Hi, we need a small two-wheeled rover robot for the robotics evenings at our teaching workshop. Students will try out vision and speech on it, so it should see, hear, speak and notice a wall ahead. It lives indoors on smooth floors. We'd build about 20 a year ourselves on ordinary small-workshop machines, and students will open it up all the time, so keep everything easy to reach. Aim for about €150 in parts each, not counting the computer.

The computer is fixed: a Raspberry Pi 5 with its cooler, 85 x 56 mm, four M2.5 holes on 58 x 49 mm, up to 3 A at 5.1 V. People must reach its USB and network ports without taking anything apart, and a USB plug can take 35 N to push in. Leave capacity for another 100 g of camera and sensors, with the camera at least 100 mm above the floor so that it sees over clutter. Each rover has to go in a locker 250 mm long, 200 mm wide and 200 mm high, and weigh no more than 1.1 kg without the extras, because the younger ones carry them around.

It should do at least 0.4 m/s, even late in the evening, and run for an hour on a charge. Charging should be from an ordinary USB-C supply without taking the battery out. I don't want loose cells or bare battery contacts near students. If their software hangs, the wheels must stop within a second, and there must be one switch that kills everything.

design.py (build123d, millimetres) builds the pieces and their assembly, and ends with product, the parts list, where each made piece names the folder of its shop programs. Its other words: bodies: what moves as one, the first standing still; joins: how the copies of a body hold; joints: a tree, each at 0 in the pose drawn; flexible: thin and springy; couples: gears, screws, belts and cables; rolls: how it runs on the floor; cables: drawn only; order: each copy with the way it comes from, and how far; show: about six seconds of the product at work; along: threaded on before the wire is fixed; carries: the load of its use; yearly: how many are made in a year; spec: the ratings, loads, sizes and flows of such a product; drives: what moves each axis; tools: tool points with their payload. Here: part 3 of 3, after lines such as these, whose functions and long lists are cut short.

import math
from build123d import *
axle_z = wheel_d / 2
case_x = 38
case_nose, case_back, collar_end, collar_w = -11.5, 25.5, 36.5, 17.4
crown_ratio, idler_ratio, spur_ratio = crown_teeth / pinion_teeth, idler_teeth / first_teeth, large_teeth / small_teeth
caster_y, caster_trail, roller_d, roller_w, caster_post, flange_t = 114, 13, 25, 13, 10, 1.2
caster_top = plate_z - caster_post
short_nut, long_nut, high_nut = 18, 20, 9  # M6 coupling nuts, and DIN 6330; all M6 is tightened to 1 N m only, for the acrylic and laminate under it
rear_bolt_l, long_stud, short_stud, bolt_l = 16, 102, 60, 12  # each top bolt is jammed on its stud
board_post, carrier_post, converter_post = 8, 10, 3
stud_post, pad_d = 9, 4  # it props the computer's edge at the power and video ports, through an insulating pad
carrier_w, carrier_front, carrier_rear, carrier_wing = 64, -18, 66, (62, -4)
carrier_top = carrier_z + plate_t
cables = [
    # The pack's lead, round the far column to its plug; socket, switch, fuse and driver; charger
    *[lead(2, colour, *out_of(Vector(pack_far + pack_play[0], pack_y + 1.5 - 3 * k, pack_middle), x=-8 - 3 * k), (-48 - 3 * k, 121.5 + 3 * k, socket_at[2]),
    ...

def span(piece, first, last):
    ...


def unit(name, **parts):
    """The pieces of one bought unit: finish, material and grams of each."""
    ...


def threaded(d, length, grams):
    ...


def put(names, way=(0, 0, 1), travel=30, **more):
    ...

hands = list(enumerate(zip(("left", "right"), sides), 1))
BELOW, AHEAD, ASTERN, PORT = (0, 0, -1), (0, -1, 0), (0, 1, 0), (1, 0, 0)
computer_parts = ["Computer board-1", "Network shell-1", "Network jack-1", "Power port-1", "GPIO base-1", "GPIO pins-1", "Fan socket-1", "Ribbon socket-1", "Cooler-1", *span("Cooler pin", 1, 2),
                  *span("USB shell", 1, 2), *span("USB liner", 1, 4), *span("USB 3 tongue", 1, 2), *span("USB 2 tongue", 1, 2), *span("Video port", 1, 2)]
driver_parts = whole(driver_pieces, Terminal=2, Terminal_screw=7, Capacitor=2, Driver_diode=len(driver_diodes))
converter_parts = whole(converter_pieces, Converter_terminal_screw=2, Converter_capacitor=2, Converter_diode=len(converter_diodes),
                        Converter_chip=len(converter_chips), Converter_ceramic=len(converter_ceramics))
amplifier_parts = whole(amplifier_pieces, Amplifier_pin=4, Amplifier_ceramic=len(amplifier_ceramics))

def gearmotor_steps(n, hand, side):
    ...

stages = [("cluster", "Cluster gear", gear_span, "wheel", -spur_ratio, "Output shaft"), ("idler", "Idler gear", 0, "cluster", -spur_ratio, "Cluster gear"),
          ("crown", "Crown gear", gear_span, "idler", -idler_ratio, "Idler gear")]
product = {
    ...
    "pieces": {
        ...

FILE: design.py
        **unit("insulating pad 4 x 0.2, self-adhesive", Support_pad=("#b08d3c rubber", "silicone", 0.01)),
        **unit("split grommet for an 8 mm hole", Grommet=("#d9d9d6 rubber", "silicone", 0.2)),
        "Camera ribbon": {"bought": "camera flex cable, 22 ways", "finish": "#c07420 plastic", "material": "PET", "grams": 0.4, "flexible": True},  # plugged in; no camera is fitted yet
        "Main switch": {"bought": "SWITCH rocker"},
        "Short coupling": threaded(6, short_nut, 8.2), "Long coupling": threaded(6, long_nut, 9.1), "Column nut": {**threaded(6, high_nut, 4.1), "bought": "high hexagon nut DIN 6330 M6"},
        "Caster standoff": threaded(3, caster_post, 1.3), "Top standoff": threaded(2.5, board_post, 0.6),
        "Converter standoff": threaded(2, converter_post, 0.12), "Deck standoff": threaded(2, board_post, 0.3), "Carrier standoff": threaded(2, carrier_post, 0.4), "Stud standoff": threaded(2, stud_post, 0.2),
        **{piece: {"bought": name} for piece, name in {
            "Amplifier screw": "TAPPING 2.2x6.5", "Tapping screw": "TAPPING 2.9x9.5",
            "Motor screw": "ISO7380 M3x30", "Fork screw": "ISO7045 M3x10", "Tail screw": "ISO7045 M3x8", "Flange screw": "ISO7045 M3x5",
            "Standoff screw": "ISO7380 M2.5x5", "Board screw": "ISO7045 M2x5", "Carrier screw": "ISO7045 M2x5", "Converter screw": "ISO7045 M2x12",
            "Nut M3": "ISO10511 M3", "Nut M2": "ISO4032 M2", "Washer": "ISO7089 M6", "Small washer": "ISO7089 M2", "Column bolt": "ISO4017 M6x12", "Rear bolt": f"ISO4017 M6x{rear_bolt_l}", "Top bolt": "ISO4017 M6x12", "Deck bolt": "ISO4017 M6x10",
            "Long stud": f"ROD M6x{long_stud}", "Short stud": f"ROD M6x{short_stud}", "Carrier stud": "ROD M2x12"}.items()},
        "Speaker screw": {"bought": "TAPPING 2.9x9.5", "finish": "blackened steel"}, "Lid screw": {"bought": "TAPPING 2.9x9.5", "finish": "blackened steel"},
        "Top screw": {"bought": "ISO7380 M2.5x5", "finish": "zinc steel"},
    },
    "bodies": {
        "chassis": ["Chassis plate-1"],
        **{f"{hand} wheel": [f"{piece}-{n}" for piece in ("Output shaft", "Rim", "Tyre", "Encoder disc")] for n, (hand, _) in hands},
        **{f"{hand} {stage}": [f"{piece}-{n}"] for n, (hand, _) in hands for stage, piece, *_ in stages},
        **{f"{hand} rotor": [f"Motor rotor-{n}", f"Motor pinion-{n}"] for n, (hand, _) in hands},
        "caster fork": ["Caster fork-1"], "caster roller": ["Caster roller-1"],
    },
    "joins": [
        *[[f"{piece}-{n}", f"Output shaft-{n}", "press"] for n in (1, 2) for piece in ("Rim", "Encoder disc")],
        *[[part, "Converter board-1", "solder"] for part in converter_parts[1:] if "screw" not in part],
        *[[part, "Driver board-1", "solder"] for part in driver_parts[1:] if "screw" not in part],
        *[[part, "Control board-1", "solder"] for part in ("Controller-1", "Link socket-1", "Microphone-1", "Signal socket-1", "Power socket-1")],
        ["Sonar pins-1", "Sensor board-1", "solder"], ["Fuse-1", "Main switch-1", "solder"],
        # Plugs and the flex cable are held by their spring contacts
        ["Driver plug-1", "Driver header-1", "press"], ["Computer plug-1", "GPIO pins-1", "press"], ["Junction plug-1", "Junction block-1", "press"],
        ["Pack plug-1", "Pack socket-1", "press"], ["Camera ribbon-1", "Ribbon socket-1", "press"],
        ["Main switch-1", "Battery case-1", "snap"],
        ["Junction block-1", "Chassis plate-1", "glue"], ["Charger-1", "Battery case-1", "glue"], ["Support pad-1", "Computer board-1", "glue"], ["Pad tape-1", "Converter board-1", "glue"],  # adhesive tape
        ["Pack socket-1", "Battery case-1", "glue"],
    ],
    "joints": [
        *[{"name": f"{hand} {stage}", "type": "hinge", "on": "chassis", "moves": f"{hand} {stage}", "at": [side * case_x, y, axle_z], "axis": PORT}
          for _, (hand, side) in hands for stage, y in [("wheel", 0), *[(stage[0], stage[2]) for stage in stages]]],
        *[{"name": f"{hand} rotor", "type": "hinge", "on": "chassis", "moves": f"{hand} rotor", "at": [side * case_x, case_back, axle_z], "axis": ASTERN} for _, (hand, side) in hands],
        {"name": "caster swivel", "type": "hinge", "on": "chassis", "moves": "caster fork", "at": [0, caster_y, caster_top - 5.5], "axis": [0, 0, 1]},
        {"name": "caster roller", "type": "hinge", "on": "caster fork", "moves": "caster roller", "at": [0, caster_y + caster_trail, roller_d / 2], "axis": PORT},
    ],
    "couples": [
        *[{"follows": f"{hand} {stage}", "drive": f"{hand} {before}", "ratio": turns, "between": [f"{piece}-{n}", f"{mate}-{n}"]}
          for n, (hand, _) in hands for stage, piece, _, before, turns, mate in stages],
        *[{"follows": f"{hand} rotor", "drive": f"{hand} crown", "ratio": side * crown_ratio, "between": [f"Motor pinion-{n}", f"Crown gear-{n}"]} for n, (hand, side) in hands],
    ],
    "drives": [{"joint": f"{hand} wheel", "by": [f"Motor can-{n}", f"Motor rotor-{n}"], "rated": 0.02, "peak": 0.078, "speed": 1200, "brake": False} for n, (hand, _) in hands],
    "rolls": {"along": AHEAD, "wheels": [["left wheel", "Tyre-1"], ["right wheel", "Tyre-2"], ["caster roller", "Caster roller-1"]]},
    "tools": [{"on": "Carrier-1", "at": [0, carrier_front, carrier_top], "payload_kg": 0.1}],
    "order": [
        put("Chassis plate-1"), put(span("Washer", 1, 3)), put(span("Long coupling", 1, 3)), put(span("Washer", 4, 6), BELOW), put(span("Rear bolt", 1, 3), BELOW),
        # The columns are tightened while they stand free
        put([*span("Long stud", 1, 2), "Short stud-1"], travel=70), put(span("Long coupling", 4, 6), travel=100), put(span("Long coupling", 7, 9), travel=80),
        *[step for n, (hand, side) in hands for step in gearmotor_steps(n, hand, side)],
        put(span("Encoder fork", 1, 2)), put(span("Fork screw", 1, 2)), put(span("Nut M3", 5, 6), BELOW),
        {"group": "caster", "steps": [put(["Caster flange-1", "Caster fork-1", "Caster roller-1"]), put(span("Caster standoff", 1, 4)), put(span("Flange screw", 1, 4), BELOW)]},
        put("@caster", BELOW), put(span("Tail screw", 1, 4)),
        put(span("Small washer", 1, 4)), put(span("Converter standoff", 1, 4)), {"group": "converter", "steps": [put(converter_parts), put("Pad tape-1", PORT, 10)]}, put("@converter"), put(span("Converter screw", 1, 4)),
        put(span("Small washer", 5, 8), BELOW, 6), put(span("Nut M2", 1, 4), BELOW, 6),
        put("Junction block-1"), put("Junction plug-1"),
        {"group": "battery", "steps": [
            put("Battery case-1"), put("Charger-1"), put("Main switch-1", ASTERN), put("Fuse-1", travel=40), put("Pack socket-1", ASTERN),
            put(["Speaker frame-1", "Speaker surround-1", "Speaker dome-1"], AHEAD), put(span("Speaker screw", 1, 4), AHEAD)]},
        put("@battery", travel=120), put(span("Tapping screw", 3, 4), BELOW),
        {"group": "amplifier", "steps": [put("Amplifier holder-1"), put(amplifier_parts, AHEAD), put(span("Amplifier screw", 1, 2), AHEAD)]},
        put("@amplifier", PORT), put(span("Tapping screw", 1, 2), BELOW),
        put(span("Short coupling", 1, 2)), put(span("Washer", 7, 8), BELOW), put(span("Column bolt", 1, 2), BELOW),
        {"group": "middle deck", "steps": [put("Middle deck-1"), put(span("Deck standoff", 1, 8)), put(span("Board screw", 1, 8), BELOW)]},
        put("@middle deck"), put(span("Deck bolt", 1, 2)),
        {"group": "sensor", "steps": [put("Sensor board-1"), put(["Sonar board-1", "Sonar pins-1", *span("Sonar can", 1, 2), *span("Sonar liner", 1, 2)])]},
        put("@sensor"), put(span("Board screw", 9, 12)),
        put(driver_parts), put(span("Board screw", 13, 16)), put("Driver plug-1"),
        put(span("Motor pin", 1, 2), PORT, 10),  # the terminal's two screws are then tightened on them
        {"group": "upper deck", "steps": [put("Upper deck-1"), put("Grommet-1"), put(span("Carrier standoff", 1, 4)), put(span("Board screw", 17, 20), BELOW)]},
        put("@upper deck", travel=60), put([*span("Short coupling", 3, 4), "Column nut-1"], travel=60), put(span("Short coupling", 5, 6), travel=40), put(span("Long coupling", 10, 11)),
        put(span("Top bolt", 1, 2)),
        {"group": "carrier", "steps": [put("Carrier-1"), put(span("Top standoff", 1, 7)), put(span("Standoff screw", 1, 7), BELOW)]},
        put(span("Small washer", 9, 12)), put("@carrier"), put(span("Small washer", 13, 16)), put([*span("Carrier screw", 1, 3), "Carrier stud-1"]), put("Stud standoff-1"),
        {"group": "computer", "steps": [put(computer_parts), put("Support pad-1", BELOW)]},
        put("@computer"), put(span("Top screw", 1, 4)), put("Camera ribbon-1", ASTERN, 12),
        {"group": "control", "steps": [put("Control board-1"), put(["Controller-1", "Link socket-1", "Microphone-1", "Power socket-1"]), put("Signal socket-1", BELOW)]},
        put("@control"), put(span("Top screw", 5, 7)), put("Computer plug-1"),
        *[put([f"Rim-{n}", f"Tyre-{n}"], (side, 0, 0)) for n, (_, side) in hands],
        put("Battery pack-1", PORT, 85), put("Battery lid-1", PORT), put("Lid screw-1", PORT), put("Pack plug-1", ASTERN, 10),
    ],
    "cables": cables,
    "show": [
        {"move": {"roll": 300}, "seconds": 2},
        {"move": {"roll": 240, "caster swivel": 180}, "seconds": 1},
        {"move": {"roll": -60}, "seconds": 2},
        {"move": {"roll": 0, "caster swivel": 360}, "seconds": 1},
    ],
    "carries": [{"on": ["Carrier-1"], "newtons": 1}],
    "spec": {"grams": 930, "volts": 7.4, "watts": 10, "run_hours": 1,  # mass, power and running time are estimates
             "loads": [{"on": "USB shell-2", "newtons": 35, "way": ASTERN}, *[{"joint": f"{hand} wheel", "newton_metres": 0.078} for _, (hand, _) in hands]]},  # a plug going in; stall
}
